Hello,

Our university group is developing a prosthetic flipper for sea turtles that have lost a front limb. Before any animal is involved, we need a tethered swimming robot in the shape of a sea turtle. Its front flippers drive it and its rear flippers steer it up and down. We need one robot this year.

The implant will be held in the upper arm bone and can have no motor in its own joint. The front blades must therefore take their angle from the water alone. The flipper's metal frame and the housing that holds it must be of a metal accepted for implants. The shoulder should sweep at least 80 degrees, with a full beat in 2.5 s or less.

With 6 m of tether it should reach 0.49 m/s, at a mean thrust of 1.24 N. It works in a fresh-water pool down to 2 m and should run for 30 minutes at full speed from its own battery. The tether is our 6 mm category 6 cable with eight cores, which runs to a hand controller. The operator must be able to cut power to all drives from the poolside, and a broken tether must do the same.

One person lowers it in, so please stay under 5.5 kg, 750 mm long and 1,000 mm from tip to tip. It must be neutral in the water within 50 g, and we want to trim it at the poolside without tools. Flippers will hit the wall; allow for 30 N pushing backwards on a front flipper.

We want to take off a front flipper with hand tools without opening the body, and to charge the battery where it sits.

Our budget for the finished robot is about 12,000 US dollars. How and where it is made is up to you.

Kind regards

The designer's answer:

**Nine litres of turtle, five kilograms of robot**

The mass limit settles the hull first. A turtle shape that holds two servos across its shoulders comes out 338 mm wide and 118 mm deep, and encloses about 9 litres. Sealed, it would need 9 kg to sink, and the brief allows 5.5. So the hull floods through holes in the belly and windows in the flanks, and only the battery and electronics stay dry.

The hull's frontal area is about 0.033 m². The speed target then implies a drag coefficient of 1.24 / (½ · 1000 · 0.49² · 0.033) = 0.31, tether included. That is believable for a smooth body, but leaves nothing for sharp steps, so hatches and covers lie flush and their screws are sunk.

For one robot on this budget, moulds for a laminated hull make no sense. I print the hull in PLA and seal the wetted shells with 80 µm of epoxy. The chassis is bonded from a body, a tail and two cheeks to suit our printer. The cheeks are one shape turned over, and so are the side shells. Screws in the chassis go into heat-set M3 inserts.

**A shoulder that meets the wall**

The 30 N knock sizes the shoulder. The blade's tip is 348 mm from the roll axis, so the knock gives 10.4 N m. With the flipper straight on a servo, that moment bends a 5.9 mm spline to about 520 MPa, which is too much for its stainless output. I keep the servo out of the load path. It sits 56 mm inboard and turns the shoulder through a parallelogram linkage with 20 mm arms, 1:1. At stall, 1.5 N m puts 75 N in the link at mid-stroke and 106 N at 45 degrees.

The shoulder carrier turns on a fixed stainless pin of 7.96 mm in two flanged polymer bushes. Their centres are 7.5 mm apart, so the tip knock puts 1,390 N on each, or 27 MPa over 8 × 6.5 mm, against 75 allowed. The pin sees 211 MPa where it leaves its boss. If the knock lands where the blade's stiff frame ends, 222 mm out, it is 135 MPa. Annealed 316 yields at 205 MPa, too little for the tip knock, so I turn both pins from cold-drawn 316 with a certified yield of at least 300 MPa, 1.4 times the 211.

Both servos, both pins and both stops sit on one milled aluminium plate, so their centres do not depend on printed plastic. The carriers are milled aluminium too; their 6 mm arms see about 80 MPa.

Travel is 45 degrees each way. Three degrees beyond, the carrier meets a TPU buffer. A flipper that drops from level in air brings an estimated 0.35 J and presses the buffer with about 540 N, still to be tested. A bare metal stop would pass that shock on to the flipper's bearings.

**Letting the water set the blade**

The pitch joint has no drive. The shaft lies well forward in the blade: 106 mm out there are 27 mm of chord ahead of it and 69 mm behind, so the water swings the trailing edge back at each reversal. A blade that only flexed would change its angle with speed. Here a lug on the shaft runs in a slot in the housing and stops at 42 degrees on the downstroke and 28 on the upstroke.

The joint must turn under small loads and run wet without grease, so I choose zirconia ball bearings, 8 × 16 × 5 mm, about 20 mm apart. Ceramic dislikes shocks, so each outer ring wears a TPU sleeve.

Skeleton, housing and clamp are grade 2 titanium. Implant steel would also pass, but weighs nearly twice as much in a limb that reverses twice a beat. At the shaft's shoulder a tip knock gives 30 N · 299 mm = 9.0 N m and 180 MPa, against a yield of 275. Its corner is drawn sharp and needs a radius, and repeated knocks need a fatigue sum. For two sets I mill them from solid. The blade is rubber, poured round the skeleton. Its section is symmetrical, so one mould serves both sides.

The housing's stem sits in a printed socket where the bone will be. Two M4 screws clamp it to the carrier through steel sleeves, because PLA creeps. At 3 N m each gives 3 / (0.2 · 0.004) = 3,750 N, or 750 N of friction.

**What the servos must give**

The cruising beat sweeps 86 degrees in 2.17 s, at up to 122 deg/s. At that speed a 1.5 N m, 350 deg/s servo still has 1.5 · (1 − 122/350) = 0.98 N m. I estimate a peak need of 0.8 N m and 0.4 N m RMS, against 0.5 that it can bear without pause. Full speed is 15% quicker and needs about 0.4 · 1.15² = 0.53 N m RMS, which is too much. The front servos must have a higher continuous rating before release. Sealed hobby servos keep the budget; subsea actuators would not.

The elevators need little. At 0.49 m/s, 5,400 mm² of flipper square to the flow feels about 0.8 N some 40 mm behind its shaft, or 0.03 N m of the 0.5 available; the steering itself is to be tested. I use the same servo, and will change it along with the front ones, so that one spare fits all four places. A 1:1 belt sets it 45 mm forward of the shaft, nearer the middle of the hull, and the shaft's own bushes take the bending. Slots in the servo cradle tension the belts.

**The one dry place**

The battery and board fit a room of 104 × 76 × 40 mm. I mill the tub from cast acrylic in one piece: it has no glued seam to leak, and water inside shows. At 2 m the lid carries 0.02 MPa, about 0.45 · 0.02 · (82.6/6)² = 1.7 MPa in 6 mm plate, perhaps three times that beside a port. Ten through bolts at 250 N give 2,500 N. The O-ring needs about 740 N, and the relief valve's 0.3 bar adds 270 N.

All leads plug into the lid from above, so the box is wired, shut and leak-tested on the bench. The tether enters through a collar in the deck and is clamped before its plug. The battery is a 6.6 V, 1.8 Ah lithium iron phosphate pack, which feeds the servos without a regulator. A transistor passes current to them only while the operator's switch returns 5 V up the tether, so a cut cable stops them too.

**Trim**

Ten foam blocks, all centred a little above the hull's mid-height or higher, displace about 1.05 litres, and more foam fills the nose. Twelve steel discs of 30 g hang in open belly wells under thumb nuts. Each counts 26 g in water.

**Putting it together**

The chassis is bonded, sealed and fitted with inserts. Then come the rear shafts, flippers, servos and belts, and next the front plate with its servos, pins and links. The closed dry box drops in through the main opening. Head cover, front flippers, side shells and hatches follow. To remove a front flipper, I undo the outer link screw, back that link end off its turnbuckle through the shoulder opening, undo the pin's M5 screw and slide the shoulder forward off its pin.

**Check against the brief**

- Length: met, about 670 mm of 750 with the elevators at their worst angle. Span: met, 895 mm of 1,000.
- Mass: met by estimate, at up to 4.6 kg of 5.5 with coating, infill and leads; to be weighed.
- Sweep and beat: met, 90 degrees available against 80, and 2.17 s against 2.5.
- 0.49 m/s and 1.24 N: to be tested. My estimates spread from 0.42 to 0.51 m/s, and at full speed little torque is left to steer with; stronger front servos must mend that, and larger blades any lack of speed.
- 30 N knock: met for pin and bushes, and for the shaft in a single knock, even at the extreme tip, where the pin's 211 MPa stands against a yield of 300. The ceramic bearings see about 290 N if it lands where the frame ends, and 30 · 322 / 20.1 = 480 N at the tip; both are to be compared with the maker's static rating, then tested.
- Blade angle from the water alone: met in layout; the turnover is to be tested.
- Implant metal: met for frame and housing, with titanium certified to ASTM F67. The shaft's small clip is stainless steel; whether it may stay so is still to be asked.
- 30 minutes: 1.8 Ah / 3 A = 36 minutes for the battery, on an estimated current; to be tested. The front servos miss it at full speed until they are changed.
- 2 m depth: met for the lid by calculation, at some 5 MPa beside a port against about 10 for lasting load; the seals of servos, plugs and switch are to be tested.
- Tether: met, with a 6.2 mm bore and eight poles. Power cut: met in the circuit's plan; to be tested, also with the tether cut under water. The hand controller is not in the model yet and must be designed.
- Neutral within 50 g, without tools: one disc is a 26 g step; to be tested. I expect it to hang about 6 degrees nose down at rest, and some air to stay trapped.
- Flipper removal: met, though the link's length must be set again afterwards.
- Charging in place: met, through a capped socket under the main hatch, with the relief valve screwed out.
- Budget and delivery this year: not costed or scheduled; prices and lead times for the milled parts are needed first. Printed hull, hobby servos, bought bearings and belts, and a single blade mould serve it.

design.py (build123d, millimetres) builds the pieces and their assembly, and ends with product, the parts list, where each made piece names the folder of its shop programs. Its other words: bodies: what moves as one, the first standing still; joins: how the copies of a body hold; joints: a tree, each at 0 in the pose drawn; stops: copies that meet at the end of a range; loops: pins that close a linkage; couples: gears, screws, belts and cables; cables: drawn only; order: each copy with the way it comes from, and how far; show: about six seconds of the product at work; yearly: how many are made in a year; spec: the ratings, loads, sizes and flows of such a product; drives: what moves each axis; tools: tool points with their payload; balances: it walks, flies, swims or balances. Part 1 of 3:

FILE: design.py
"""Tethered sea turtle robot: a flooded printed hull, two flapping front flippers that feather by themselves, two rear elevators."""

import math
from bisect import bisect
from functools import cache
from itertools import pairwise

from build123d import *


RIGHT, LEFT = -1, 1
SIDES = (RIGHT, LEFT)
BOTH = (1, -1)
ON_BASE = (Align.CENTER, Align.CENTER, Align.MIN)
HANGING = (Align.CENTER, Align.CENTER, Align.MAX)
FAR = 400

ROLL = {RIGHT: 10, LEFT: 0}
PITCH = 42
ELEVATOR = {RIGHT: 23, LEFT: 20}
ROLL_TRAVEL, ELEVATOR_TRAVEL = 45, 45  # each way
DOWNSTROKE_PITCH, UPSTROKE_PITCH = 42, -28  # the stops of the pitch joint

# ---- Screws. Those that go into metal are set with medium thread locker, but none on or in the dry box, since it crazes acrylic:
# lid screws, box screws, board screws and the nuts of the sockets and the vent go in clean and dry.
M3, M3_CLEAR, M3_POCKET, M3_CSK, PILOT_D = 3, 3.4, 6.2, 6.8, 2.3
COVER_CLEAR, COVER_POCKET = 4, 6.6  # in covers and hatches; printing and the seal coat take up to 0.56 off, which leaves 3.4 and 6
M4, M4_CLEAR, M4_CORE = 4, 4.5, 3.3
M3_NUT = (5.5, 2.4)  # ISO 4032: across flats, height
M3_WASHER, M5_WASHER = (3.2, 7, 0.5), (5.3, 10, 1)  # ISO 7089: bore, outside, thickness
INSERT_D, INSERT_L, INSERT_HOLE_L, BOSS_D = 4, 5, 7, 10
PANEL_GAP, GLUE_GAP, CHAMFER = 0.3, 0.15, 0.4

# ---- Hull, symmetrical left to right and top to bottom: x, half width, half height, fullness (2 is an ellipse)
HULL_ROWS = [(-250, 40, 4, 2.4), (-246, 44, 9, 2.4), (-237, 52, 14, 2.5), (-222, 64, 18, 2.6), (-190, 85, 25, 2.7), (-153, 109, 31, 2.8),
             (-107, 133, 38, 2.8), (-60, 152, 45, 2.7), (-15, 164, 51, 2.7), (32, 169, 57, 2.6), (68, 165, 59, 2.5), (100, 153, 57, 2.5),
             (128, 131, 53, 2.5), (152, 96, 48, 2.4), (175, 56, 43, 2.2), (198, 39, 40, 2), (221, 39, 42, 2), (248, 44, 47, 2),
             (276, 43, 46, 2), (304, 34, 37, 2), (327, 22, 24, 2), (341, 11, 12, 2), (346, 6, 6, 2), (348, 2, 2, 2)]
HULL_STATIONS = [-250, -248, -244, -237, -226, -210, *range(-190, 91, 20), *range(105, 211, 15), *range(230, 311, 20), 324, 334, 341, 345, 347, 348]
BELLY = max(row[2] for row in HULL_ROWS)
DECK_WALL, COVER_WALL, HATCH_WALL, LEDGE_WALL, RIM_WALL = 4, 2.4, 3, 7, 10

# ---- Chassis
SPLIT_X, CHEEK_ROOT_X = -70, 76  # tail and cheeks are bonded on, to suit the printer's bed
FLANK_Y, FLANK_WALL, BULKHEAD_X, BULKHEAD_WALL = 88, 8, 98.5, 8.5
FLANK_WINDOWS = [(-118, 0, 66, 30), (15, -31, 60, 12)]  # x, z, length, height; both lie clear of the floats
DOWEL_D, DOWEL_L, DOWEL_X, DOWEL_Y, DOWEL_Z = 3, 16, 94, 84, 24
CHEEK_Y, CHEEK_X = 86, 140
CHEEK_LINE = [(BULKHEAD_X, 48), (118, 39), (CHEEK_X, 30)]
CHEEK_ROOM = [(60, 44), (92, 44), (126, 28)]
MOUNT_X, MOUNT_HALF_H = 133, 22
TUNNEL_W, TUNNEL_H = 130, 28
TAIL_FACET = [(-252, 24), (-184, 88)]
TAIL_ROOM = [(-218, 51.5), (-192, 51.5), (-166, FLANK_Y - FLANK_WALL)]
STUB_ROWS = [(46, -186.5, -214, 20), (62, -186.5, -219, 18), (88.8, -186.5, -241, 16)]  # y, leading x, trailing x, thickness
# Lowered into the pool, the hull fills through the belly. Its air leaves through the hatches, the bulkhead, and a vent in the side of the covers' screw pockets.
FLOOD_D, FLOOD_Y, FLOOD_XS = 8, 14, (-78, -30, 10, 52)
BULKHEAD_VENT_D, BULKHEAD_VENT_Y, BULKHEAD_VENT_Z, CHEEK_VENT_Y, CHEEK_VENT_Z = 6, 18, 50.5, 108, 38
VENT_D, VENT_L, VENT_SINK, VENT_OUT = 3, 20, 4.7, 10.5
KEY_HOLE_D = 6
SWITCH_X, SWITCH_Z, SWITCH_WELL_D, SWITCH_WELL_WALL = 72, -39, 24, 4
SWITCH_BUSH_D, SWITCH_BUSH_L, SWITCH_LEVER_L, SWITCH_BODY_L, SWITCH_TAG_L, SWITCH_TAG_PITCH = 6, 9, 19, 10, 4, 4.8
TETHER_X, TETHER_D, COLLAR_D, COLLAR_H, COLLAR_TAIL, COLLAR_FLARE = -124, 6, 13, 3, 14, 1
TETHER_BORE = 6.2  # drilled to size through collar and deck
ANCHOR_W, ANCHOR_L, ANCHOR_Z, ANCHOR_H, ANCHOR_PITCH, SADDLE_SQUEEZE, SADDLE_T = 26, 10, 25, 8, 16, 1.1, 6

# ---- Side shells, head cover and hatches
SHELL_CORNER_X, SHELL_CORNER_R, SHELL_RAKE, ASKEW = 83.5, 8, 19, 45
SHELL_SCREW_XS, SHELL_FLANGE, SCREW_SINK, POCKET_LIP_L = (-108, -32, 58), 5, 4.3, 7
HEAD_SCREW_YS = (-74, 0, 74)
SHOULDER_SLOT_X, SHOULDER_SLOT_W, SHOULDER_SLOT_Z, SHOULDER_SLOT_H, SHOULDER_SLOT_R = 154.5, 21.2, -4, 65, 8
MAIN_HATCH_X, MAIN_HATCH_L, MAIN_HATCH_W, MAIN_HATCH_R = -25, 179, 134, 22
REAR_HATCH_LINE, REAR_HATCH_R = [(-195.5, 36), (-157, 79), (-140, 79)], (4, 6, 11)
LEDGE_W, HATCH_SCREW_IN = 5, 5
HATCH_EASE = 0.2  # off each hatch's edge, for the seal coat on it and in its recess
MAIN_HATCH_SCREWS = [(MAIN_HATCH_X + s * (MAIN_HATCH_L / 2 - HATCH_SCREW_IN), 0) for s in BOTH] + [(-29, s * (MAIN_HATCH_W / 2 - HATCH_SCREW_IN)) for s in BOTH]
REAR_HATCH_SCREWS = [(-190.5, 0), (-145, 0), (-152, 73), (-152, -73)]
MAIN_RIDGE = [(-92, 1, 0.3), (-76, 7, 3.5), (-54, 8, 2.6), (-52, 8, 5), (-25, 8, 2.6), (-23, 8, 5), (1, 8, 2.6), (3, 8, 5), (24, 6, 2), (26, 6, 4), (42, 1, 0.3)]  # x, width, height
REAR_RIDGE = [(-185, 1, 0.3), (-174, 9, 4), (-159, 9, 4.5), (-150, 1, 0.3)]
MAIN_VENT, REAR_VENT = (-20, 6.5), (-159, 7)  # x, y: each hatch vents just left of its ridge

# ---- Standard-size servo, 25-tooth spline; z = 0 is the top of its lugs
SERVO_L, SERVO_W, SERVO_BELOW, SERVO_ABOVE, SERVO_BOSS, SERVO_OFFSET = 41.8, 20.2, 29.5, 8, 1.4, 10.4
LUG_L, LUG_W, LUG_T, LUG_PITCH_L, LUG_PITCH_W = 54.4, 18.6, 2.5, 48, 10
SPLINE_D, SPLINE_L, SPLINE_GRIP, LEAD_Z, GROMMET_L = 5.9, 4, 3.5, -25, 2
LEAD_T = 1.4  # its flat three-core lead, 22 AWG
SPLINE_TOP = SERVO_ABOVE + SERVO_BOSS + SPLINE_L

# ---- Front transmission, a parallelogram linkage on each side
ROLL_Y, CRANK_Y, CRANK_R = 96, 40, 20
PLATE_T, PLATE_HALF_H, PLATE_WAIST_Y, PLATE_END_Y, PLATE_END_H, PLATE_SCREW_Y, PLATE_SCREW_Z = 4, 19, 82, 104, 8, 74, 12
SERVO_WINDOWS = [(s * (CRANK_Y - SERVO_OFFSET), 0) for s in SIDES]
PLATE_LUG_HOLES = [(x + a * LUG_PITCH_L / 2, b * LUG_PITCH_W / 2) for x, _ in SERVO_WINDOWS for a in BOTH for b in BOTH]
ROLL_BORE, ROLL_SEAT_D, ROLL_FLANGE_D, ROLL_BUSH_L = 8, 10, 15, 7.5
BUSH_FLANGE_T, BUSH_OVERSIZE = 1, 0.04
CARRIER_X, HUB_R, HUB_L, LEVER_R, LEVER_T, ARM_FACE, ARM_T, ARM_CORNER_R = 146, 10.5, 14, 4.5, 4.5, 10, 6, 4
PIVOT_BOSS_D, WINDOW_PLAY, WINDOW_R = 14, 0.3, 2
PIVOT_BOSS_H = CARRIER_X - MOUNT_X - BUSH_FLANGE_T
# Roll stops: inboard of each hub the plate carries a buffer of 98A TPU. The carrier's lever meets it at the top of the stroke and its heel at the bottom,
# 3 deg past the controller's end points. A flipper that drops from level in air (0.35 J) sinks 6 deg into it, with 540 N; the link is free for 10 deg.
ROLL_STOP, HEEL_L, BUFFER_D, BUFFER_W, BUFFER_SLEEVE_D, BUFFER_SLEEVE_L = ROLL_TRAVEL + 3, 18, 18, 5.8, 8, 6
BUFFER_Y = ROLL_Y - (LEVER_R + BUFFER_D / 2) / math.cos(math.radians(ROLL_STOP))
HUB_FLAT, HUB_FLAT_ANGLE = 7.5, 56  # the link passes over this flat at the bottom of the stroke
PIN_D, PIN_PRESS_D, PIN_HEAD_D, PIN_HEAD_H, PIN_SINK, PIN_FLOAT = 7.96, 8.02, 10, 1.5, 1.7, 0.1
PIN_END = PIVOT_BOSS_H + HUB_L + 2 * BUSH_FLANGE_T + PIN_FLOAT
PIN_THREAD, PIN_THREAD_L, PIN_DRILL_D, PIN_DRILL_L = 5, 8.5, 4.2, 11.5
ARM_LINE = [(6, -3), (42, -3), (42, -28), (13, -28), (-5, -5)]
LINK_X, BALL_D, BALL_L, EYE_D, EYE_W, EYE_SHANK_D, EYE_L = CARRIER_X + 8, 6, 7, 9, 4, 5.4, 18
TURNBUCKLE_L, TURNBUCKLE_AF, EYE_THREAD_L, EYE_PILOT_D = 36, 4, 11, 2.6
HORN_HUB_D, HORN_T, HORN_WEB = 13, 4.5, 2
HORN_FACE = LINK_X - BALL_L / 2 - MOUNT_X - SPLINE_TOP

# ---- Pitch joint; y = 0 is the mouth of the housing
PITCH_X, PITCH_Z, MOUTH_Y = 178, -18, 52
BARREL_R, BARREL_L, CHANNEL_R, RELIEF_R, SEAT_R = 11.5, 39, 5, 6.5, 9.1
CLIP_D, CLIP_T, CLIP_GROOVE_W, CLIP_Y, CLIP_ROOM_Y = 6, 0.7, 0.8, -28.1, -31  # E-clip DIN 6799
PITCH_BORE, PITCH_OD, PITCH_W = 8, 16, 5  # ball bearing 688
RACE_INNER_D, CAGE_BORE, CAGE_W, RACE_OUTER_D, PITCH_SHAFT_D = 10.6, 11, 4, 13.6, 7.98  # the ceramic rings are bonded on, not pressed
PITCH_YS = (-3, CLIP_Y + PITCH_W)  # the bearings' outer faces: one is bonded against the shaft's shoulder, the other against the clip
SEAT_PLAYS, RELIEF_L = (0.1, 0.5), 1  # a side: the outboard seat locates the shaft, and the inboard ring floats
PITCH_SEATS = [(y + play, y - PITCH_W - play) for y, play in zip(PITCH_YS, SEAT_PLAYS)]
BUSHING_OD, BUSHING_W = 18.3, 4  # squeezed by 4%, it fills 81% of the narrower seat
CLAMP_SCREW_X, CLAMP_SCREW_YS, LOBE_R, LOBE_H, CLAMP_SEAT_Z, CLAMP_HOLE_D, SPOT_D = 7.6, (-13.5, -34.5), 4.4, 10.5, 8.5, 3.2, 6.5
CLAMP_HOLES = [(s * CLAMP_SCREW_X, y) for y in CLAMP_SCREW_YS for s in BOTH]
NUT_SEAT_Z, NUT_POCKET_AF, NUT_POCKET_R, CUTTER_R = -7, 5.7, 0.8, 1.3
STOP_SLOT_R, STOP_LUG_R, STOP_LUG_T, STOP_LUG_Y = 9.6, 7.6, 4, -2.4
# The stem screws are M4 of grade A4-80, tightened to 3 N m on degreased faces: their grip holds the flipper when it lands on a buffer.
STEM_Y, STEM_W, STEM_T, STEM_L, STEM_SCREW_PITCH, STEM_THREAD_L, STEM_DRILL_L = -24.5, 20, 8, 18, 12, 7, 8.5
STEM_HOLE_YS = [STEM_Y + s * STEM_SCREW_PITCH / 2 for s in BOTH]
ARM_HOLES = [(MOUTH_Y + y, PITCH_Z - STEM_T / 2) for y in STEM_HOLE_YS]
SOCKET_L, SOCKET_W, SOCKET_H, SOCKET_Z, SLEEVE_BORE, SLEEVE_D = 9.5, 28, 27, 5.5, 4.3, 7
SOCKET_RIB_T, SOCKET_RIB_Z, SOCKET_RIB_FOOT, SOCKET_RIB_NOSE = 3.2, 8, 4.8, 3.2
SOCKET_FLOOR = PITCH_X - STEM_L - CARRIER_X - ARM_FACE
SHAFT_END_Y, SHOULDER_D, FLANGE_D, FLANGE_Y, FLANGE_T, NECK_D, NECK_END_Y = -30.3, 10.4, 16, 1.6, 2.4, 12, 24
CENTRE_D, CENTRE_PILOT_D, CENTRE_L = 3, 1.5, 3  # centre hole in the shaft's end
# Struts of the skeleton: x, y, z and diameter at each station
STRUTS = [[(1, 14, 0, 8), (7, 30, 0, 8.6), (13, 52, 0, 8.6), (12, 80, 0, 8), (7, 110, 0, 7.2), (-1, 135, 0, 6.2), (-12, 155, 0, 5.2), (-24, 170, 0, 4.6)],
          [(-1, 15, 0, 6.6), (-15, 32, 0, 6.6), (-29, 52, 0, 6.4), (-36, 76, 0, 6.2), (-33, 100, 0, 5.6), (-22, 118, 0, 5), (-1, 135, 0, 4.4)],
          [(-35, 90, 0, 4), (-29, 118, 0, 4), (-24, 146, 0, 3.8), (-23, 168.6, 0, 3.4)],
          [(-29, 52, 0, 5), (-9, 68, 0, 5), (12, 80, 0, 5.4)],
          [(0, 17, 0, 4.2), (-1.5, 32, 0.5, 4), (-3.5, 52, 2.5, 4), (-6, 70, 0, 3.8)],
          [(-1, 17, 0, 4), (-7.5, 32, -0.5, 3.8), (-14, 47, -2, 3.8), (-19, 60.5, 0, 3.6)]]
TIP_BALL_D = 5.4
# Webs in the narrow forks: the fork's root, the centre of the web's round edge, and its thickness
WEBS = [((1, 19), (2, 35.5), 5), ((-2, 19), (-6, 38.5), 5), ((-4, 21), (-16, 41.5), 5), ((-22, 166), (-19.5, 157.5), 3), ((-30, 109), (-24, 122.5), 3.6),
        ((-6.5, 68.5), (-9, 62.5), 3), ((10, 78), (7, 72), 3.6), ((-29, 53), (-27, 60), 3.6), ((-19, 59), (-20.5, 53.5), 3), ((-2, 134), (-4, 128), 3.6)]
WEB_W, WEB_R, STRUT_STEP = 8, 2.3, 5
# Front blade: y, leading x, trailing x, thickness
BLADE_ROWS = [(5, 35, -28, 22), (34, 33, -53, 22), (68, 30, -66, 21), (106, 27, -69, 18), (143, 22, -67, 15), (178, 13, -59, 12),
              (212, 1, -60, 10), (244, -12, -64, 7), (272, -30, -65, 5), (287, -46, -66, 4), (296, -60, -67, 2.5)]

# ---- Rear elevators; y = 0 is the root of the flipper
ELEVATOR_X, ELEVATOR_Y, ELEVATOR_Z = -205, 90, 3
# y, z, upward curl, leading x, trailing x, thickness
FIN_ROWS = [(0, 0, 0, 20, -40, 15), (12, 0, 0, 15, -61, 14), (24, 0, 2, 8, -74, 12), (38, 1, 6, -4, -85, 10), (52, 3, 18, -25, -94, 7),
            (62, 9, 45, -52, -99, 5), (67, 19, 75, -76, -104, 4), (68, 32, 88, -94, -111, 3)]
FIN_NOTCH, FIN_NOTCH_R = (-110.5, 67, 22), 9  # a scallop in the trailing edge, under the tip
SHAFT_D, SHAFT_IN, SHAFT_OUT, SHAFT_CROSS_Y, SHAFT_FLAT, SHAFT_FLAT_L = 5.95, -57, 15, 7, 0.5, 6
FIN_BORE, FIN_SCREW_Z, FIN_SCREW_L = 6.4, -5.1, 10  # printing and the seal coat narrow the bore by up to 0.36
BUSH_BORE, BUSH_SEAT_D, BUSH_FLANGE_D, BUSH_L = 6, 8, 12, 8  # flanged polymer bush, ISO 3547; its bore holds once it is pressed in
BUSH_YS = (TAIL_ROOM[1][1], STUB_ROWS[-1][0])
PULLEY_TEETH, PULLEY_OD, PULLEY_FLANGE_D, PULLEY_W, PULLEY_HUB_D, PULLEY_HUB_L = 20, 18.3, 23, 9, 14, 7.3  # HTD 3M
BELT_Y, BELT_W, BELT_T, BELT_CENTRES, BELT_ROOM_R = 45.8, 6, 1.3, 45, 12.4  # HTD 150-3M-6
REAR_SERVO_X, REAR_LUG_Y = ELEVATOR_X + BELT_CENTRES, 30.5
CRADLE_Z, CRADLE_T, CRADLE_X, CRADLE_L, CRADLE_W, CRADLE_POST, CRADLE_POST_H = -13, 4, -141, 102, 70, 8, 26
CRADLE_AHEAD, CRADLE_AFT = 2, 7  # its travel in the slots; 5.7 aft lets a belt over the servo pulley's flange
CRADLE_SCREWS = [(x, s * y) for x, y in ((-183, 12), (-103, 28)) for s in BOTH]

# ---- Trim. Floats above and weights below leave the robot neutral in fresh water at 4.6 kg (prints as sliced, blades at 1.1 g/cm3), with its centre of gravity
# 5 below and 0.5 ahead of its centre of buoyancy: it rights itself in roll, and at rest hangs 6 deg nose down. The elevators level it from 0.2 m/s on.
NOSE_FLOAT_X, FLOAT_L, FLOAT_T, FLOAT_R, DECK_FLOAT_W = 280.5, 120, 20, 6, 32
FLANK_FLOAT_X, FLANK_FLOAT_Z, FLANK_FLOAT_W, FLANK_FLOAT_LAYERS = 12, 3, 54, 2
BAY_FLOAT_X, BAY_FLOAT_Z, EDGE_FLOAT_W = -10, 3, 26
# Weights of 30 g hang in three open wells in the belly, each under a thumb nut: the front pair sets buoyancy and heel, the rear one pitch.
# The left well holds one more, against the battery. Together they outweigh the water that the prints' infill could ever take up.
TRIM_D, TRIM_T, TRIM_WELL_D, TRIM_WELL_WALL = 40, 3, 44, 4
TRIM_WELLS = [(68, -46, -32.5, 5, 30), (68, 46, -32.5, 6, 30), (-112, 0, -22.5, 1, 20)]  # x, y, z of the roof, weights fitted, length of the stud

# ---- Dry box: a seamless acrylic tub that hangs by its rim. Its lid is bolted through and opened only on the bench; every lead plugs into it from above.
# Tub and lid are annealed after their last cut.
BOX_X, BOX_Z, BOX_L, BOX_W, BOX_DEPTH, ACRYLIC_T = -16, -37, 104, 76, 40, 6
BOX_RIM_T, BOX_RIM_W, BOX_CORNER_R, BOX_MOUTH_R, BOLT_OUT = 18, 16, 5, 6, 10.5
SEAL_CORD, SEAL_OUT, SEAL_CORNER_R, GROOVE_W, GROOVE_DEPTH = 2, 3.3, 6, 2.7, 1.55  # O-ring 117 x 2: squeezed by 22%, it fills 75% of its groove
LID_Z = ACRYLIC_T + BOX_DEPTH
BOLT_X, BOLT_Y = BOX_L / 2 + BOLT_OUT, BOX_W / 2 + BOLT_OUT
# The nuts are plain and run free, so 0.15 N m gives each bolt 250 N, 8 MPa under its washers: 2500 N in all, against the 740 N that the O-ring takes.
# A wave washer under each head keeps it tight as the acrylic settles.
LID_SCREWS = [(x, s * BOLT_Y) for x in (-42, 0, 42) for s in BOTH] + [(a * BOLT_X, b * 20) for a in BOTH for b in BOTH]
BOX_SCREWS = [(a * BOLT_X, b * BOLT_Y) for a in BOTH for b in BOTH]
# Round connectors, IP68. Thread, hexagon, barrel and its height; then the plug's coupling ring, its top, and its outlet's height, length and diameter
M8_SOCKET, M8_PLUG = (8, 12, 10, 9), (15, 24, 19.5, 18, 7)  # IEC 61076-2-104
M12_SOCKET, M12_PLUG = (12, 17, 15, 11), (19, 31, 24, 28, 11)  # IEC 61076-2-101
SOCKET_TAIL, SOCKET_HEX_H, SOCKET_NUT_T, COUPLING_L, SOCKET_PLAY = 10, 3, 2.5, 6, 0.2
# Ports in the lid: x, y, and the way that the plug's lead leaves
SERVO_PORTS = [(38, -26, 0), (38, 26, 0), (-38, -26, 180), (-38, 26, 180)]  # front right, front left, rear right, rear left
SWITCH_PORT, CHARGE_PORT, TETHER_PORT = (0, 26, 60), (0, -26, 0), (24, 0, 180)
M8_PORTS = [*SERVO_PORTS, SWITCH_PORT, CHARGE_PORT]
# A relief valve lets a failing cell's gas out at 0.3 bar, 270 N on the lid; water outside only presses it shut.
# It is screwed out of its socket for charging, before the lid is unbolted, and to let a vacuum pump test the seals.
VENT_PORT, VENT_SOCKET, VENT_BORE, VALVE_TOP, VALVE_INLET_D, VALVE_OUTLET_D = (-20, -11, 0), (10, 15, 13, 9), 6, 17, 4, 2.5
PORT_HOLES = [(x, y, socket[0] + SOCKET_PLAY) for socket, ports in ((M8_SOCKET, M8_PORTS), (M12_SOCKET, [TETHER_PORT]), (VENT_SOCKET, [VENT_PORT])) for x, y, _ in ports]
TRAY_T, TRAY_PLAY, TRAY_RIB, TRAY_RIB_H, TRAY_POST_D, TRAY_POST_H = 3, 0.3, 1.6, 7, 7.4, 5
BATTERY_L, BATTERY_W, BATTERY_H, BATTERY_Y, STRAP_W, STRAP_T, STRAP_X = 97, 30, 17, -20.2, 12, 1, -20
BOARD_L, BOARD_W, BOARD_T, BOARD_Y, BOARD_R, BOARD_HOLE_D = 96, 40, 1.6, 17, 2, 3.2
BOARD_HOLES = [(a * 44, b * 16) for a in BOTH for b in BOTH]
BOARD_Z = ACRYLIC_T + TRAY_T + TRAY_POST_H
# Parts on the board: x, y, turn. Nothing tall stands in the 40 mm ahead of the module's USB socket.
SERVO_SOCKETS = [(2, -14, 0), (-9, -14, 0), (-31, -14, 0), (-20, -14, 0)]  # in the order of the ports
TETHER_SOCKET, BATTERY_SOCKET, MODULE = (-42, 0, 90), (43.5, -4, 90), (-14, 8, 0)
SWITCH_SOCKET, CHARGE_SOCKET = (15.5, -2.5, 0), (25, -2.5, 0)
BATTERY_PINS, PLUG_PITCH = (5, 2.7), 2.5  # pitch and hole of XT30; pitch of JST XH
PLUG_H, BATTERY_PLUG_H, POWER_LEAD_D = 10, 20, 2
# The lid's leads are long enough to be plugged in with the lid on its back beside the tub; each stows in a loose coil.
FLYING_LEAD_L, COIL_R, LEAD_BEND_R = 170, 10, 4.5  # the least length
# Coils: the way that the lead sets off from its port, its hand (1 is anticlockwise), and how far its last run is raised to cross the others
SERVO_COILS = [(115, 1, 0), (115, 1, 3), (160, -1, 0), (220, 1, 3)]
TETHER_COIL, SWITCH_COIL, CHARGE_COIL = (155, 1, 1), (125, 1, 0), (195, -1, 3)


# ======================================================================== Outer forms

def hull_size(x):
    """Half width, half height and fullness at x, on a smooth curve through the rows that never overshoots them."""
    rows = HULL_ROWS
    k = min(max(bisect([row[0] for row in rows], x) - 1, 0), len(rows) - 2)
    step = rows[k + 1][0] - rows[k][0]
    t = (x - rows[k][0]) / step

    def slope(i, column):
        rates = [(rows[j + 1][column] - rows[j][column]) / (rows[j + 1][0] - rows[j][0]) for j in (max(i - 1, 0), min(i, len(rows) - 2))]
        return 2 * rates[0] * rates[1] / sum(rates) if rates[0] * rates[1] > 0 else 0

    return [(1 + 2 * t) * (1 - t) ** 2 * rows[k][c] + t * (1 - t) ** 2 * step * slope(k, c)
            + t * t * (3 - 2 * t) * rows[k + 1][c] + t * t * (t - 1) * step * slope(k + 1, c) for c in (1, 2, 3)]


def deck_z(x, y):
    """Height of the hull's top above its middle plane."""
    width, height, fullness = hull_size(x)
    return height * (1 - (abs(y) / width) ** fullness) ** (1 / fullness)


def on_deck(x, y):
    """A place on the hull's top, with z square to the surface."""
    normal = ((deck_z(x - 3, y) - deck_z(x + 3, y)) / 6, (deck_z(x, y - 3) - deck_z(x, y + 3)) / 6, 1)
    return Plane((x, y, deck_z(x, y)), z_dir=normal).location


def hull_section(x, wall):
    """The hull's outline across x, or that of the room inside a wall."""
    width, height, fullness = hull_size(x)
    behind, ahead = hull_size(x - 1), hull_size(x + 1)
    width -= wall * math.hypot(1, (ahead[0] - behind[0]) / 2)
    height -= wall * math.hypot(1, (ahead[1] - behind[1]) / 2)
    turns = [k * math.pi / 16 for k in range(17)]
    reach = [(abs(math.cos(t)) ** fullness + abs(math.sin(t)) ** fullness) ** (-1 / fullness) for t in turns]
    halves = []
    for up in BOTH:
        points = [Vector(x, up * width * r * math.cos(t), up * height * r * round(math.sin(t), 9)) for t, r in zip(turns, reach)]
        rise = Vector(0, 0, up * height * math.pi / 16)
        halves.append(Edge.make_spline(points, [rise, -rise], parameters=list(range(17)), scale=False))
    return Wire(halves)


@cache
def hull(wall=0, start=-250, end=348):
    """The outer form from start to end, or the room inside a wall."""
    return Solid.make_loft([hull_section(x, wall) for x in HULL_STATIONS if start <= x <= end])


def foil(leading, trailing, thickness, edge=1.0):
    """A symmetrical wing section in the XZ plane, with a blunt trailing edge."""
    shares = [(1 - math.cos(k * math.pi / 10)) / 2 for k in range(11)]
    chord = leading - trailing
    sides = []
    for up in BOTH:
        points = [Vector(leading - s * chord, 0, up * ((thickness - edge / 2) * 1.3 * math.sqrt(s) * (1 - s) + edge / 2 * s)) for s in shares]
        sides.append(Edge.make_spline(points, [(0, 0, up), (-chord, 0, -up * 1.3 * thickness)], parameters=[math.sqrt(s) for s in shares]))
    return Wire([*sides, Edge.make_line(sides[0] @ 1, sides[1] @ 1)])


def outline(half, radii=()):
    """A sketch that is symmetrical about its x axis, from the corners of its upper half and their radii."""
    with BuildSketch() as shape:
        Polygon(*[(x, -y) for x, y in half], *half[::-1], align=None)
        for (x, y), radius in zip(half, radii):
            if radius:
                fillet([v for v in shape.vertices() if math.hypot(v.X - x, abs(v.Y) - y) < 0.01], radius)
    return shape.sketch


def shell_plan(gap=0):
    """Where the left side shell lies, seen from above."""
    corner, rake = SHELL_CORNER_X - gap, math.tan(math.radians(SHELL_RAKE))
    with BuildSketch() as plan:
        Polygon((-FAR, FLANK_Y), (corner, FLANK_Y), (corner + 100 * rake, FLANK_Y + 100), (-FAR, FLANK_Y + 100), align=None)
        fillet(plan.vertices().group_by(Axis.Y)[0].sort_by(Axis.X)[-1], SHELL_CORNER_R)
    return plan.sketch


def cheek_profile(gap=0):
    """The chassis's cheek ahead of the bulkhead, seen from the side."""
    line = [(BULKHEAD_X - 20, 70), (BULKHEAD_X, 70), *[(x + gap * (x == CHEEK_X), z + gap) for x, z in CHEEK_LINE]]
    return outline(line, (0, 0, 8, 60, 9 + gap))


def main_hatch_plan(grow=0):
    with BuildSketch() as plan:
        with Locations((MAIN_HATCH_X, 0)):
            RectangleRounded(MAIN_HATCH_L + 2 * grow, MAIN_HATCH_W + 2 * grow, MAIN_HATCH_R + grow)
    return plan.sketch


def rear_hatch_plan(grow=0):
    (x0, y0), (x1, y1), (x2, y2) = REAR_HATCH_LINE
    slant = math.atan2(y1 - y0, x1 - x0)
    line = [(x0 - grow, y0 + grow * math.tan(math.pi / 4 - slant / 2)), (x1 - grow * math.tan(slant / 2), y1 + grow), (x2 + grow, y2 + grow)]
    return outline(line, [max(r + grow, 1) for r in REAR_HATCH_R])


def ridge(rows):
    """A low crest along the middle of a hatch."""
    sections = []
    for x, width, height in rows:
        foot = deck_z(x, 0) - 1
        sections.append(Wire.make_polygon([(x, -width / 2 - 0.5, foot), (x, width / 2 + 0.5, foot), (x, 0.5, foot + 1 + height), (x, -0.5, foot + 1 + height)]))
    return Solid.make_loft(sections, ruled=True)


def facing(at, way):
    """A place whose z axis points that way."""
    return Plane(at, z_dir=way).location


# Seats of the screws that hold to the chassis; z points out of each insert.
SHELL_SEATS = {s: [facing((x, s * FLANK_Y, up * round(deck_z(x, FLANK_Y + SHELL_FLANGE) - SCREW_SINK, 1)), (0, s, 0)) for x in SHELL_SCREW_XS for up in BOTH] for s in SIDES}
HEAD_SEATS = [facing((BULKHEAD_X, y, up * round(deck_z(BULKHEAD_X + 2, y) - SCREW_SINK, 1)), (1, 0, 0)) for y in HEAD_SCREW_YS for up in BOTH]
HATCH_SEATS = [on_deck(x, y) * Pos(0, 0, -HATCH_WALL - 0.3) for x, y in MAIN_HATCH_SCREWS + REAR_HATCH_SCREWS]
PLATE_SEATS = [facing((MOUNT_X, s * PLATE_SCREW_Y, up * PLATE_SCREW_Z), (1, 0, 0)) for s in SIDES for up in BOTH]
BOX_SEATS = [Pos(BOX_X + x, y, BOX_Z + LID_Z - BOX_RIM_T) for x, y in BOX_SCREWS]
CRADLE_SEATS = [Pos(x, y, CRADLE_Z) for x, y in CRADLE_SCREWS]
ANCHOR_SEATS = [facing((TETHER_X, s * ANCHOR_PITCH / 2, ANCHOR_Z), (1, 0, 0)) for s in SIDES]
TRIM_SEATS = [Pos(x, y, z) * Rot(180, 0, 0) for x, y, z, *_ in TRIM_WELLS]
CHASSIS_SEATS = [*SHELL_SEATS[RIGHT], *SHELL_SEATS[LEFT], *HEAD_SEATS, *HATCH_SEATS, *PLATE_SEATS, *BOX_SEATS, *CRADLE_SEATS, *ANCHOR_SEATS, *TRIM_SEATS]
DOWEL_PLACES = [*[facing((SPLIT_X, s * DOWEL_Y, up * DOWEL_Z), (1, 0, 0)) for s in SIDES for up in BOTH],
                *[facing((DOWEL_X, s * CHEEK_Y, up * DOWEL_Z), (0, s, 0)) for s in SIDES for up in BOTH]]
ELEVATOR_PLACES = {s: Pos(ELEVATOR_X, s * ELEVATOR_Y, ELEVATOR_Z) * Rot(0, ELEVATOR[s], 0) for s in SIDES}
SET_SCREW_Y = BELT_Y - PULLEY_W / 2 - PULLEY_HUB_L / 2


# ======================================================================== Hull

@cache
def chassis():
    """The whole chassis, before it is parted for printing."""
    inner_y = FLANK_Y - FLANK_WALL
    with BuildPart() as ledges:
        for plan in (main_hatch_plan(4), rear_hatch_plan(4)):
            extrude(plan, BELLY + 10)
        add(hull(LEDGE_WALL, -226, 150), mode=Mode.SUBTRACT)
    with BuildPart() as room:
        extrude(outline([*TAIL_ROOM, (BULKHEAD_X - BULKHEAD_WALL, inner_y)]), BELLY + 10, both=True)
        add(hull(DECK_WALL, -226, 150), mode=Mode.INTERSECT)
        add(ledges.part, mode=Mode.SUBTRACT)
        with Locations(*HATCH_SEATS):
            with Locations((0, 0, 6)):
                Cylinder(BOSS_D / 2, INSERT_HOLE_L + 7, align=HANGING, mode=Mode.SUBTRACT)
        with Locations(*BOX_SEATS, *CRADLE_SEATS):
            Cylinder(BOSS_D / 2 + 1, BELLY, align=HANGING, mode=Mode.SUBTRACT)
        with Locations(*[seat * Pos(0, 0, -TRIM_WELL_WALL) for seat in TRIM_SEATS]):
            Cylinder(TRIM_WELL_D / 2 + TRIM_WELL_WALL, BELLY, align=ON_BASE, mode=Mode.SUBTRACT)
        with Locations(*TRIM_SEATS):
            Cylinder(BOSS_D / 2, INSERT_HOLE_L + 1.5, align=HANGING, mode=Mode.SUBTRACT)
        with Locations((SWITCH_X, 0, SWITCH_Z)):
            Cylinder(SWITCH_WELL_D / 2 + SWITCH_WELL_WALL, 40, align=HANGING, mode=Mode.SUBTRACT)
        with Locations((TETHER_X - ANCHOR_L / 2, 0, ANCHOR_Z - ANCHOR_H / 2)):
            Box(ANCHOR_L, ANCHOR_W, 30, align=ON_BASE, mode=Mode.SUBTRACT)
    with BuildPart() as recesses:
        for plan in (main_hatch_plan(PANEL_GAP), rear_hatch_plan(PANEL_GAP)):
            extrude(plan, BELLY + 10)
        add(hull(HATCH_WALL, -226, 150), mode=Mode.SUBTRACT)
    with BuildPart() as openings:
        for plan in (main_hatch_plan(-LEDGE_W), rear_hatch_plan(-LEDGE_W)):
            extrude(Pos(0, 0, 10) * plan, BELLY)
        Box(2 * FAR, MAIN_HATCH_W, FAR, mode=Mode.INTERSECT)
        with Locations(*HATCH_SEATS):
            Cylinder(BOSS_D / 2 + 0.2, 120, mode=Mode.SUBTRACT)
    with BuildPart() as cheek_rooms:
        extrude(Plane.XZ * outline(CHEEK_ROOM), FAR, both=True)
        Box(FAR, 2 * (FLANK_Y + 2 * SHELL_CORNER_R), FAR, mode=Mode.SUBTRACT)
        add(hull(DECK_WALL + 1, 50, 150), mode=Mode.INTERSECT)
    with BuildPart() as blank:
        extrude(Plane.XZ * cheek_profile(), FAR / 2, both=True)
        with Locations((BULKHEAD_X + FAR / 2, 0, 0)):
            Box(FAR, 2 * CHEEK_Y, FAR, mode=Mode.SUBTRACT)
        extrude(outline([*TAIL_FACET, (TAIL_FACET[1][0], FAR / 2), (BULKHEAD_X - 10, FAR / 2)]), BELLY + 10, both=True)
        with Locations(((BULKHEAD_X + MOUNT_X) / 2, 0, 0)):
            Box(MOUNT_X - BULKHEAD_X, 2 * CHEEK_Y, 2 * MOUNT_HALF_H)
        for turn in (0, 180):
            extrude(Rot(turn, 0, 0) * shell_plan(), FAR, both=True, mode=Mode.SUBTRACT)
    with BuildPart() as body:
        add(hull(0, -250, 165))
        add(blank.part, mode=Mode.INTERSECT)
        # Fixed stub fins carry the elevator shafts.
        for s in SIDES:
            add(Solid.make_loft([Pos(0, s * y, ELEVATOR_Z) * foil(leading, trailing, thickness) for y, leading, trailing, thickness in STUB_ROWS], ruled=True))
        for hollow in (room, recesses, openings, cheek_rooms):
            add(hollow.part, mode=Mode.SUBTRACT)
        # Collar round the tether, faired aft; its mouth flares to ease the bend
        collar_top = deck_z(TETHER_X, 0) + COLLAR_H
        with BuildSketch(Plane.XY.offset(collar_top - 2 * COLLAR_H)):
            with Locations((TETHER_X, 0)):
                Circle(COLLAR_D / 2)
        extrude(amount=2 * COLLAR_H)
        add(ridge([(TETHER_X - COLLAR_TAIL, 1, 0.3), (TETHER_X - 3, COLLAR_D - 4, COLLAR_H - 0.5)]))
        with Locations((TETHER_X, 0, ANCHOR_Z - ANCHOR_H)):
            Cylinder(TETHER_BORE / 2, 40, align=ON_BASE, mode=Mode.SUBTRACT)
        with Locations((TETHER_X, 0, collar_top)):
            Cone(TETHER_D / 2, TETHER_D / 2 + COLLAR_FLARE, COLLAR_H, align=HANGING, mode=Mode.SUBTRACT)
        # Seat of the adaptor plate, and the tunnel for the front servos
        with Locations((MOUNT_X + 20, 0, 0)):
            Box(40, 2 * (PLATE_END_Y + 1), 2 * (PLATE_HALF_H + PANEL_GAP), mode=Mode.SUBTRACT)
        with BuildSketch(Plane.YZ.offset(MOUNT_X)):
            RectangleRounded(TUNNEL_W, TUNNEL_H, 4)
        extrude(amount=-(MOUNT_X - BULKHEAD_X + 2 * BULKHEAD_WALL), mode=Mode.SUBTRACT)
        # Windows and holes through which the hull floods
        for s in SIDES:
            extrude(Pos(0, s * (inner_y + FLANK_WALL / 2), 0) * Plane.XZ.location * flank_windows(), FLANK_WALL, both=True, mode=Mode.SUBTRACT)
        with Locations(*[(x, s * FLOOD_Y, 0) for x in FLOOD_XS for s in SIDES]):
            Cylinder(FLOOD_D / 2, BELLY + 5, align=HANGING, mode=Mode.SUBTRACT)
        with Locations(*[facing((BULKHEAD_X, s * BULKHEAD_VENT_Y, BULKHEAD_VENT_Z), (1, 0, 0)) for s in SIDES]):
            Cylinder(BULKHEAD_VENT_D / 2, 3 * BULKHEAD_WALL, mode=Mode.SUBTRACT)
        # Wells in the belly sink the trim weights and the main switch; each is vented at its rim
        with Locations(*TRIM_SEATS):
            Cylinder(TRIM_WELL_D / 2, BELLY, align=ON_BASE, mode=Mode.SUBTRACT)
        with Locations(*[seat * Pos(0, math.copysign(TRIM_WELL_D / 2, seat.position.Y), 0) for seat in TRIM_SEATS[:2]], TRIM_SEATS[2] * Pos(TRIM_WELL_D / 2, 0, 0),
                       (SWITCH_X - SWITCH_WELL_D / 2, 0, SWITCH_Z - SWITCH_WELL_WALL)):
            Cylinder(VENT_D / 2, 2 * TRIM_WELL_WALL + 1, mode=Mode.SUBTRACT)
        with Locations((SWITCH_X, 0, SWITCH_Z - SWITCH_WELL_WALL)):
            Cylinder(SWITCH_WELL_D / 2, BELLY, align=HANGING, mode=Mode.SUBTRACT)
            Cylinder(SWITCH_BUSH_D / 2 + 0.2, 3 * SWITCH_WELL_WALL, mode=Mode.SUBTRACT)
        # One reamed bore seats both bushes of a shaft; key holes lie under the pulleys' set screws
        for s in SIDES:
            with Locations(facing((ELEVATOR_X, s * BUSH_YS[0], ELEVATOR_Z), (0, s, 0))):
                Cylinder(BUSH_SEAT_D / 2, ELEVATOR_Y - BUSH_YS[0], align=ON_BASE, mode=Mode.SUBTRACT)
                Cylinder(BELT_ROOM_R, PULLEY_W + 3, align=HANGING, mode=Mode.SUBTRACT)
            with Locations(ELEVATOR_PLACES[s] * Pos(0, s * (SET_SCREW_Y - ELEVATOR_Y), 0)):
                Cylinder(KEY_HOLE_D / 2, 40, align=HANGING, mode=Mode.SUBTRACT)
        with Locations(*[seat * Pos(0, 0, 0.8) for seat in CHASSIS_SEATS]):
            Cylinder(INSERT_D / 2, INSERT_HOLE_L + 0.6, align=HANGING, mode=Mode.SUBTRACT)
        with Locations(*DOWEL_PLACES):
            Cylinder(DOWEL_D / 2 + GLUE_GAP, DOWEL_L + 1, mode=Mode.SUBTRACT)
    return body.part


def flank_windows():
    with BuildSketch() as windows:
        for x, z, length, height in FLANK_WINDOWS:
            with Locations((x, z)):
                SlotOverall(length, height)
    return windows.sketch


def cheek_block(side, gap=0):
    """Where a cheek is parted from the chassis."""
    return Pos(CHEEK_ROOT_X - gap + FAR / 2, side * (CHEEK_Y + FAR / 2), 0) * Box(FAR, FAR, FAR, mode=Mode.PRIVATE)


def make_chassis_body():
    with BuildPart() as body:
        add(chassis())
        split(bisect_by=Plane.YZ.offset(SPLIT_X), keep=Keep.TOP)
        add([cheek_block(s, GLUE_GAP) for s in SIDES], mode=Mode.SUBTRACT)
    return body.part


def make_chassis_cheek():
    """The left cheek; turned over, it is the right one."""
    with BuildPart() as cheek:
        add(chassis())
        add(cheek_block(LEFT), mode=Mode.INTERSECT)
    return cheek.part


def make_chassis_tail():
    with BuildPart() as tail:
        add(chassis())
        split(bisect_by=Plane.YZ.offset(SPLIT_X), keep=Keep.BOTTOM)
    return tail.part


def pocket_rib(seat):
    """The rib inside a cover that holds the pocket of a screw; it flares into the wall."""
    axis, outward = Plane(seat).z_dir, Vector(0, 0, math.copysign(1, seat.position.Z))
    with BuildPart() as rib:
        with BuildSketch(Plane(seat.position, x_dir=outward.cross(axis), z_dir=axis)):
            Trapezoid(2.5 * BOSS_D, BOSS_D, 45, rotation=180)
        extrude(amount=70)
    return rib.part


def pocket_vent(seat):
    """Where a hole crosses a screw's pocket, just under the cover's wall and clear of the screw's head: a vent above, a drain below."""
    axis, up = Plane(seat).z_dir, math.copysign(1, seat.position.Z)
    x, y, _ = seat.position + axis * VENT_OUT
    skin = Plane(on_deck(x, y))
    centre, across = skin.origin - skin.z_dir * VENT_SINK, skin.z_dir.cross(axis)
    return facing((centre.X, centre.Y, up * centre.Z), (across.X, across.Y, up * across.Z))


def make_side_shell():
    """The left shell; turned over, it is the right one. Built askew, as it lies across the printer's bed."""
    with BuildPart() as room:
        extrude(Pos(0, SHELL_FLANGE, 0) * shell_plan(SHELL_FLANGE), FAR, both=True)
        add(hull(COVER_WALL, -226, 150), mode=Mode.INTERSECT)
        add([pocket_rib(seat) for seat in SHELL_SEATS[LEFT]], mode=Mode.SUBTRACT)
    with BuildPart() as window:
        extrude(Pos(0, -2, 0) * outline([(-150, FLANK_Y + SHELL_FLANGE + 3), (SHELL_CORNER_X - 10, FLANK_Y + SHELL_FLANGE + 3)]), FAR, both=True)
        add(hull(RIM_WALL + 1, -226, 150), mode=Mode.INTERSECT)
    with BuildPart() as shell:
        extrude(shell_plan(PANEL_GAP), FAR, both=True)
        add(hull(0, -250, 165), mode=Mode.INTERSECT)
        add(room.part, mode=Mode.SUBTRACT)
        add(window.part, mode=Mode.SUBTRACT)
        with Locations(*SHELL_SEATS[LEFT]):
            Cylinder(COVER_CLEAR / 2, 4 * SHELL_FLANGE, mode=Mode.SUBTRACT)
            with Locations((0, 0, SHELL_FLANGE)):
                Cylinder(COVER_POCKET / 2, 70, align=ON_BASE, mode=Mode.SUBTRACT)
        # Where a pocket breaks through the skin, its lips are cut back to a blunt edge.
        for seat in SHELL_SEATS[LEFT]:
            with BuildSketch(Plane(seat.position + (0, SHELL_FLANGE + POCKET_LIP_L + CHAMFER, 0))):
                Ellipse(COVER_POCKET / 2 - 0.1, POCKET_LIP_L)
            extrude(amount=math.copysign(2 * SCREW_SINK, seat.position.Z), mode=Mode.SUBTRACT)
        with Locations(*map(pocket_vent, SHELL_SEATS[LEFT])):
            Cylinder(VENT_D / 2, VENT_L, mode=Mode.SUBTRACT)
        # The room in the cheek fills and vents through the front wall
        with Locations(*[facing((SHELL_CORNER_X + SHELL_FLANGE, CHEEK_VENT_Y, up * CHEEK_VENT_Z), (1, 0, 0)) for up in BOTH]):
            Cylinder(BULKHEAD_VENT_D / 2, 4 * SHELL_FLANGE, mode=Mode.SUBTRACT)
        add(shell.part, rotation=(0, ASKEW, 0), mode=Mode.REPLACE)
    return shell.part


def make_head_cover():
    with BuildPart() as room:
        add(hull(COVER_WALL, 70, 341))
        add([pocket_rib(seat) for seat in HEAD_SEATS], mode=Mode.SUBTRACT)
    with BuildPart() as chassis_side:
        extrude(Plane.XZ * cheek_profile(PANEL_GAP), FAR / 2, both=True)
        Box(FAR, 2 * (CHEEK_Y - PANEL_GAP), FAR, mode=Mode.SUBTRACT)
        with Locations((BULKHEAD_X - 50, 0, 0)):
            Box(100, FAR, FAR)
    with BuildPart() as cover:
        add(hull(0, 50, 348))
        add(room.part, mode=Mode.SUBTRACT)
        add(chassis_side.part, mode=Mode.SUBTRACT)
        with BuildSketch(Plane.XZ):
            with Locations((SHOULDER_SLOT_X, SHOULDER_SLOT_Z)):
                RectangleRounded(SHOULDER_SLOT_W, SHOULDER_SLOT_H, SHOULDER_SLOT_R)
        extrude(amount=FAR / 2, both=True, mode=Mode.SUBTRACT)
        with Locations(*HEAD_SEATS):
            Cylinder(COVER_CLEAR / 2, 4 * SHELL_FLANGE, mode=Mode.SUBTRACT)
            with Locations((0, 0, SHELL_FLANGE)):
                Cylinder(COVER_POCKET / 2, 70, align=ON_BASE, mode=Mode.SUBTRACT)
        with Locations(*[pocket_vent(seat) for seat in HEAD_SEATS if seat.position.Y == 0]):
            Cylinder(VENT_D / 2, VENT_L, mode=Mode.SUBTRACT)
    return cover.part


def hatch(plan, crest, screws, vent):
    with BuildPart() as lid:
        extrude(plan, BELLY + 10)
        add(hull(0, -250, 165), mode=Mode.INTERSECT)
        add(hull(HATCH_WALL, -226, 150), mode=Mode.SUBTRACT)
        add(ridge(crest))
        with Locations(*[on_deck(x, y) * Pos(0, 0, -0.3) for x, y in screws]):
            CounterSinkHole(COVER_CLEAR / 2, M3_CSK / 2, depth=2 * HATCH_WALL, counter_sink_angle=90)
        with Locations(on_deck(*vent)):
            Hole(VENT_D / 2, 2 * HATCH_WALL)
    return lid.part


def make_main_hatch():
    return hatch(main_hatch_plan(-HATCH_EASE), MAIN_RIDGE, MAIN_HATCH_SCREWS, MAIN_VENT)


def make_rear_hatch():
    return hatch(rear_hatch_plan(-HATCH_EASE), REAR_RIDGE, REAR_HATCH_SCREWS, REAR_VENT)

def make_tether_clamp():
    """Squeezes the tether against the chassis, so that no pull reaches its plug."""
    with BuildPart() as clamp:
        with BuildSketch():
            RectangleRounded(ANCHOR_W, ANCHOR_H, 2)
            with GridLocations(ANCHOR_PITCH, 0, 2, 1):
                Circle(M3_CLEAR / 2, mode=Mode.SUBTRACT)
        extrude(amount=SADDLE_T)
        with Locations((0, 0, -SADDLE_SQUEEZE)):
            Cylinder(TETHER_D / 2, 2 * ANCHOR_H, rotation=(90, 0, 0), mode=Mode.SUBTRACT)
    return clamp.part


def make_nose_float():
    """Poured into the head cover while it stands on its nose."""
    with BuildPart() as foam:
        add(hull(COVER_WALL, 70, 341))
        split(bisect_by=Plane.YZ.offset(NOSE_FLOAT_X), keep=Keep.TOP)
    return foam.part


def foam_block(width):
    with BuildPart() as foam:
        with BuildSketch():
            RectangleRounded(width, FLOAT_L, FLOAT_R)
        extrude(amount=FLOAT_T)
    return foam.part


def make_deck_float():
    """One is bonded behind the bulkhead, above the servo tunnel, and one ahead of it."""
    return foam_block(DECK_FLOAT_W)


def make_flank_float():
    """Bonded to the chassis's flank: in layers inside a side shell, and one beside the dry box."""
    return foam_block(FLANK_FLOAT_W)


def make_edge_float():
    """The outermost layer in a side shell."""
    return foam_block(EDGE_FLOAT_W)


def make_trim_weight():
    return ring(M3_CLEAR, TRIM_D, TRIM_T)


# ======================================================================== Front transmission

def lug_holes():
    """The four lug holes of a servo whose spline is at the origin and whose case runs toward +x."""
    return [(SERVO_OFFSET + a * LUG_PITCH_L / 2, b * LUG_PITCH_W / 2) for a in BOTH for b in BOTH]


def make_adaptor_plate():
    """Carries both front servos, both roll pins and their buffers. x runs across the robot and z forward."""
    with BuildPart() as plate:
        extrude(outline([(-PLATE_END_Y, PLATE_END_H), (-PLATE_WAIST_Y, PLATE_HALF_H), (PLATE_WAIST_Y, PLATE_HALF_H), (PLATE_END_Y, PLATE_END_H)], (6, 10, 10, 6)), PLATE_T)
        with BuildSketch():
            with GridLocations(ROLL_Y + BUFFER_Y, 0, 2, 1):
                SlotCenterToCenter(ROLL_Y - BUFFER_Y, PIVOT_BOSS_D)
        extrude(amount=PIVOT_BOSS_H)
        with BuildSketch():
            with Locations(*SERVO_WINDOWS):
                RectangleRounded(SERVO_L + 2 * WINDOW_PLAY, SERVO_W + 2 * WINDOW_PLAY, WINDOW_R)
            with Locations(*PLATE_LUG_HOLES):
                Circle(M3 / 2)
            with GridLocations(2 * PLATE_SCREW_Y, 2 * PLATE_SCREW_Z, 2, 2):
                Circle(M3_CLEAR / 2)
            with GridLocations(2 * ROLL_Y, 0, 2, 1):
                Circle(ROLL_BORE / 2)
            with GridLocations(2 * BUFFER_Y, 0, 2, 1):
                Circle(PIN_THREAD / 2)
        extrude(amount=PIVOT_BOSS_H, mode=Mode.SUBTRACT)
        with GridLocations(2 * ROLL_Y, 0, 2, 1):
            Cylinder(PIN_HEAD_D / 2 + PANEL_GAP, PIN_SINK, align=ON_BASE, mode=Mode.SUBTRACT)
    return plate.part


def turned(points):
    """A body of revolution about z, from (radius, z) corners."""
    with BuildPart() as body:
        with BuildSketch(Plane.XZ):
            Polygon(*points, align=None)
        revolve(axis=Axis.Z)
    return body.part


def make_roll_pin():
    """A stub axle, pressed through the plate's boss from behind up to its head; z = 0 is the plate's rear face.

    The boss takes all its bending. The screw in its end only keeps the shoulder on, with a little float.
    """
    seat, shank, head, c = PIN_PRESS_D / 2, PIN_D / 2, PIN_HEAD_D / 2, CHAMFER
    back, seat_end = PIN_SINK - PIN_HEAD_H, PIVOT_BOSS_H - CHAMFER
    with BuildPart() as pin:
        add(turned([(0, back), (head, back), (head, PIN_SINK), (seat, PIN_SINK), (seat, seat_end), (shank, seat_end), (shank, PIN_END - c), (shank - c, PIN_END), (0, PIN_END)]))
        with Locations((0, 0, PIN_END)):
            Cylinder(PIN_THREAD / 2, PIN_THREAD_L, align=HANGING, mode=Mode.SUBTRACT)
            Cylinder(PIN_DRILL_D / 2, PIN_DRILL_L, align=HANGING, mode=Mode.SUBTRACT)
    return pin.part


def make_roll_buffer():
    """Ends the roll both ways. It sits on a steel sleeve, which takes the clamp of its screw."""
    return ring(BUFFER_SLEEVE_D, BUFFER_D, BUFFER_W)


def make_shoulder_carrier_left():
    """The rocker of the linkage: a hub on the roll pin, a lever for the turnbuckle, a heel below it for the buffer, and an arm for the flipper."""
    with BuildPart() as carrier:
        with BuildSketch(Plane.YZ):
            Circle(HUB_R)
            with PolarLocations(HUB_FLAT, 1, start_angle=90 + HUB_FLAT_ANGLE):
                Rectangle(HUB_R, 2 * HUB_R, align=(Align.MIN, Align.CENTER), mode=Mode.SUBTRACT)
        extrude(amount=HUB_L)
        with BuildSketch(Plane.YZ):
            with Locations((0, (CRANK_R - HEEL_L) / 2)):
                SlotCenterToCenter(CRANK_R + HEEL_L, 2 * LEVER_R, rotation=90)
            Circle(HUB_R)
        extrude(amount=LEVER_T)
        with BuildSketch(Plane.YZ.offset(ARM_FACE - ARM_T)) as arm:
            Polygon(*ARM_LINE[::-1], align=None)
            fillet(arm.vertices().filter_by(lambda v: math.hypot(v.X, v.Y) > HUB_R), ARM_CORNER_R)
        extrude(amount=ARM_T)
        with BuildSketch(Plane.YZ):
            Circle(ROLL_SEAT_D / 2)
            with Locations((0, CRANK_R)):
                Circle(M3 / 2)
            with Locations(*ARM_HOLES):
                Circle(M4_CLEAR / 2)
        extrude(amount=HUB_L, mode=Mode.SUBTRACT)
        chamfer(carrier.edges().filter_by(GeomType.CIRCLE).filter_by(lambda e: abs(e.radius - ROLL_SEAT_D / 2) < 0.01), 0.3)
    return carrier.part


def mirrored(left):
    with BuildPart() as right:
        mirror(left, about=Plane.XZ)
    return right.part


def make_shoulder_carrier_right():
    return mirrored(make_shoulder_carrier_left())


def make_stem_socket():
    """Stands in for the humerus: it takes the stem of the bearing housing. Steel sleeves in its floor carry the screws' clamp."""
    with BuildPart() as socket:
        with BuildSketch():
            with Locations((0, SOCKET_Z)):
                RectangleRounded(SOCKET_W, SOCKET_H, 3)
            with GridLocations(STEM_SCREW_PITCH, 0, 2, 1):
                Circle((SLEEVE_D + PANEL_GAP) / 2, mode=Mode.SUBTRACT)
        extrude(amount=SOCKET_L)
        with BuildSketch(Plane.XY.offset(SOCKET_FLOOR)):
            Rectangle(STEM_W + PANEL_GAP, STEM_T + PANEL_GAP)
        extrude(amount=SOCKET_L, mode=Mode.SUBTRACT)
        chamfer(socket.faces().sort_by(Axis.Z)[-1].inner_wires()[0].edges(), CHAMFER)
        # Three ribs stand above the stem; the middle one reaches on over the barrel.
        top, bay = SOCKET_Z + SOCKET_H / 2, (SOCKET_W - 3 * SOCKET_RIB_T) / 2
        with Locations(*[(s * (bay + SOCKET_RIB_T) / 2, SOCKET_RIB_Z, SOCKET_RIB_FOOT) for s in BOTH]):
            Box(bay, SOCKET_H, SOCKET_L, align=(Align.CENTER, Align.MIN, Align.MIN), mode=Mode.SUBTRACT)
        with BuildSketch(Plane.YZ):
            Polygon((top - 3 * SOCKET_RIB_NOSE, SOCKET_L), (top, SOCKET_L), (top, SOCKET_L + SOCKET_RIB_NOSE), (top - SOCKET_RIB_NOSE, SOCKET_L + SOCKET_RIB_NOSE), align=None)
        extrude(amount=SOCKET_RIB_T / 2, both=True)
    return socket.part


# ======================================================================== Front flipper

def stop_slot():
    """The arc in the housing's mouth that the shaft's lug sweeps between its two stops, in the XZ plane."""
    def flank(angle, side):
        along, across = Vector(1, 0).rotate(Axis.Z, angle), Vector(0, side * STOP_LUG_T / 2).rotate(Axis.Z, angle)
        return across + along * 2, across + along * 3 * STOP_SLOT_R

    with BuildSketch() as slot:
        Polygon(*flank(-DOWNSTROKE_PITCH, -1), *flank(-UPSTROKE_PITCH, 1)[::-1], align=None)
        Circle(STOP_SLOT_R, mode=Mode.INTERSECT)
        fillet(slot.vertices().filter_by(lambda v: math.hypot(v.X, v.Y) > RELIEF_R and abs(v.Y) > 1), CUTTER_R)
    return Plane.XZ * slot.sketch


def housing_half(up):
    """The upper (1) or lower (-1) half of the left barrel, with its four lobes and the seats of both bushings."""
    (outer, outer_end), (inner, inner_end) = PITCH_SEATS
    with BuildPart() as bore:
        with BuildSketch():
            Polygon((0, 0), (0, CLIP_ROOM_Y), (RELIEF_R, CLIP_ROOM_Y), (RELIEF_R, inner_end), (SEAT_R, inner_end), (SEAT_R, inner), (RELIEF_R, inner),
                    (RELIEF_R, inner + RELIEF_L), (CHANNEL_R, inner + RELIEF_L), (CHANNEL_R, outer_end - RELIEF_L), (RELIEF_R, outer_end - RELIEF_L), (RELIEF_R, outer_end),
                    (SEAT_R, outer_end), (SEAT_R, outer), (RELIEF_R, outer), (RELIEF_R, 0), align=None)
        revolve(axis=Axis.Y)
        extrude(stop_slot(), -outer, dir=(0, -1, 0))
    with BuildPart() as half:
        with BuildSketch() as profile:
            Rectangle(BARREL_R, BARREL_L, align=(Align.MIN, Align.MAX))
            fillet(profile.vertices().group_by(Axis.X)[-1].sort_by(Axis.Y)[-1], 1)
        revolve(axis=Axis.Y)
        split(bisect_by=Plane.XY, keep=Keep.TOP if up > 0 else Keep.BOTTOM)
        with BuildSketch():
            with Locations(*CLAMP_HOLES):
                Circle(LOBE_R)
        extrude(amount=up * LOBE_H)
        if up < 0:
            with BuildSketch():
                with Locations((-STEM_L / 2, STEM_Y)):
                    RectangleRounded(STEM_L, STEM_W, 0.6)
            extrude(amount=-STEM_T)
        add(bore.part, mode=Mode.SUBTRACT)
        # Chamfers at the split face lead the ceramic rings in between the shoulders
        with BuildSketch(Plane.YZ):
            with Locations(*[(y, 0) for seat in PITCH_SEATS for y in seat]):
                RegularPolygon(CHAMFER, 4)
        extrude(amount=SEAT_R + CHAMFER, both=True, mode=Mode.SUBTRACT)
        with Locations(*CLAMP_HOLES):
            Cylinder(CLAMP_HOLE_D / 2, 3 * BARREL_R, mode=Mode.SUBTRACT)
    return half.part


def make_bearing_housing_left():
    with BuildPart() as housing:
        add(housing_half(-1))
        with BuildSketch(Plane.XY.offset(NUT_SEAT_Z)) as pockets:
            with Locations(*CLAMP_HOLES):
                RegularPolygon(NUT_POCKET_AF / 2, 6, major_radius=False, rotation=30)
            fillet(pockets.vertices(), NUT_POCKET_R)
        extrude(amount=-BARREL_R, mode=Mode.SUBTRACT)
        with Locations(*[facing((-STEM_L, y, -STEM_T / 2), (1, 0, 0)) for y in STEM_HOLE_YS]):
            Cylinder(M4 / 2, STEM_THREAD_L, align=ON_BASE, mode=Mode.SUBTRACT)
            Cylinder(M4_CORE / 2, STEM_DRILL_L, align=ON_BASE, mode=Mode.SUBTRACT)
    return housing.part


def make_bearing_housing_right():
    return mirrored(make_bearing_housing_left())


def make_bearing_clamp_left():
    with BuildPart() as clamp:
        add(housing_half(1))
        with Locations(*[(x, y, CLAMP_SEAT_Z) for x, y in CLAMP_HOLES]):
            Cylinder(SPOT_D / 2, BARREL_R, align=ON_BASE, mode=Mode.SUBTRACT)
    return clamp.part


def make_bearing_clamp_right():
    return mirrored(make_bearing_clamp_left())


def ring(bore, outside, width):
    with BuildPart() as body:
        with BuildSketch():
            Circle(outside / 2)
            Circle(bore / 2, mode=Mode.SUBTRACT)
        extrude(amount=width)
    return body.part


def make_bearing_bushing():
    """A soft sleeve that keeps shocks from the ceramic; the housing squeezes it, and it spreads sideways."""
    return ring(PITCH_OD, BUSHING_OD, BUSHING_W)
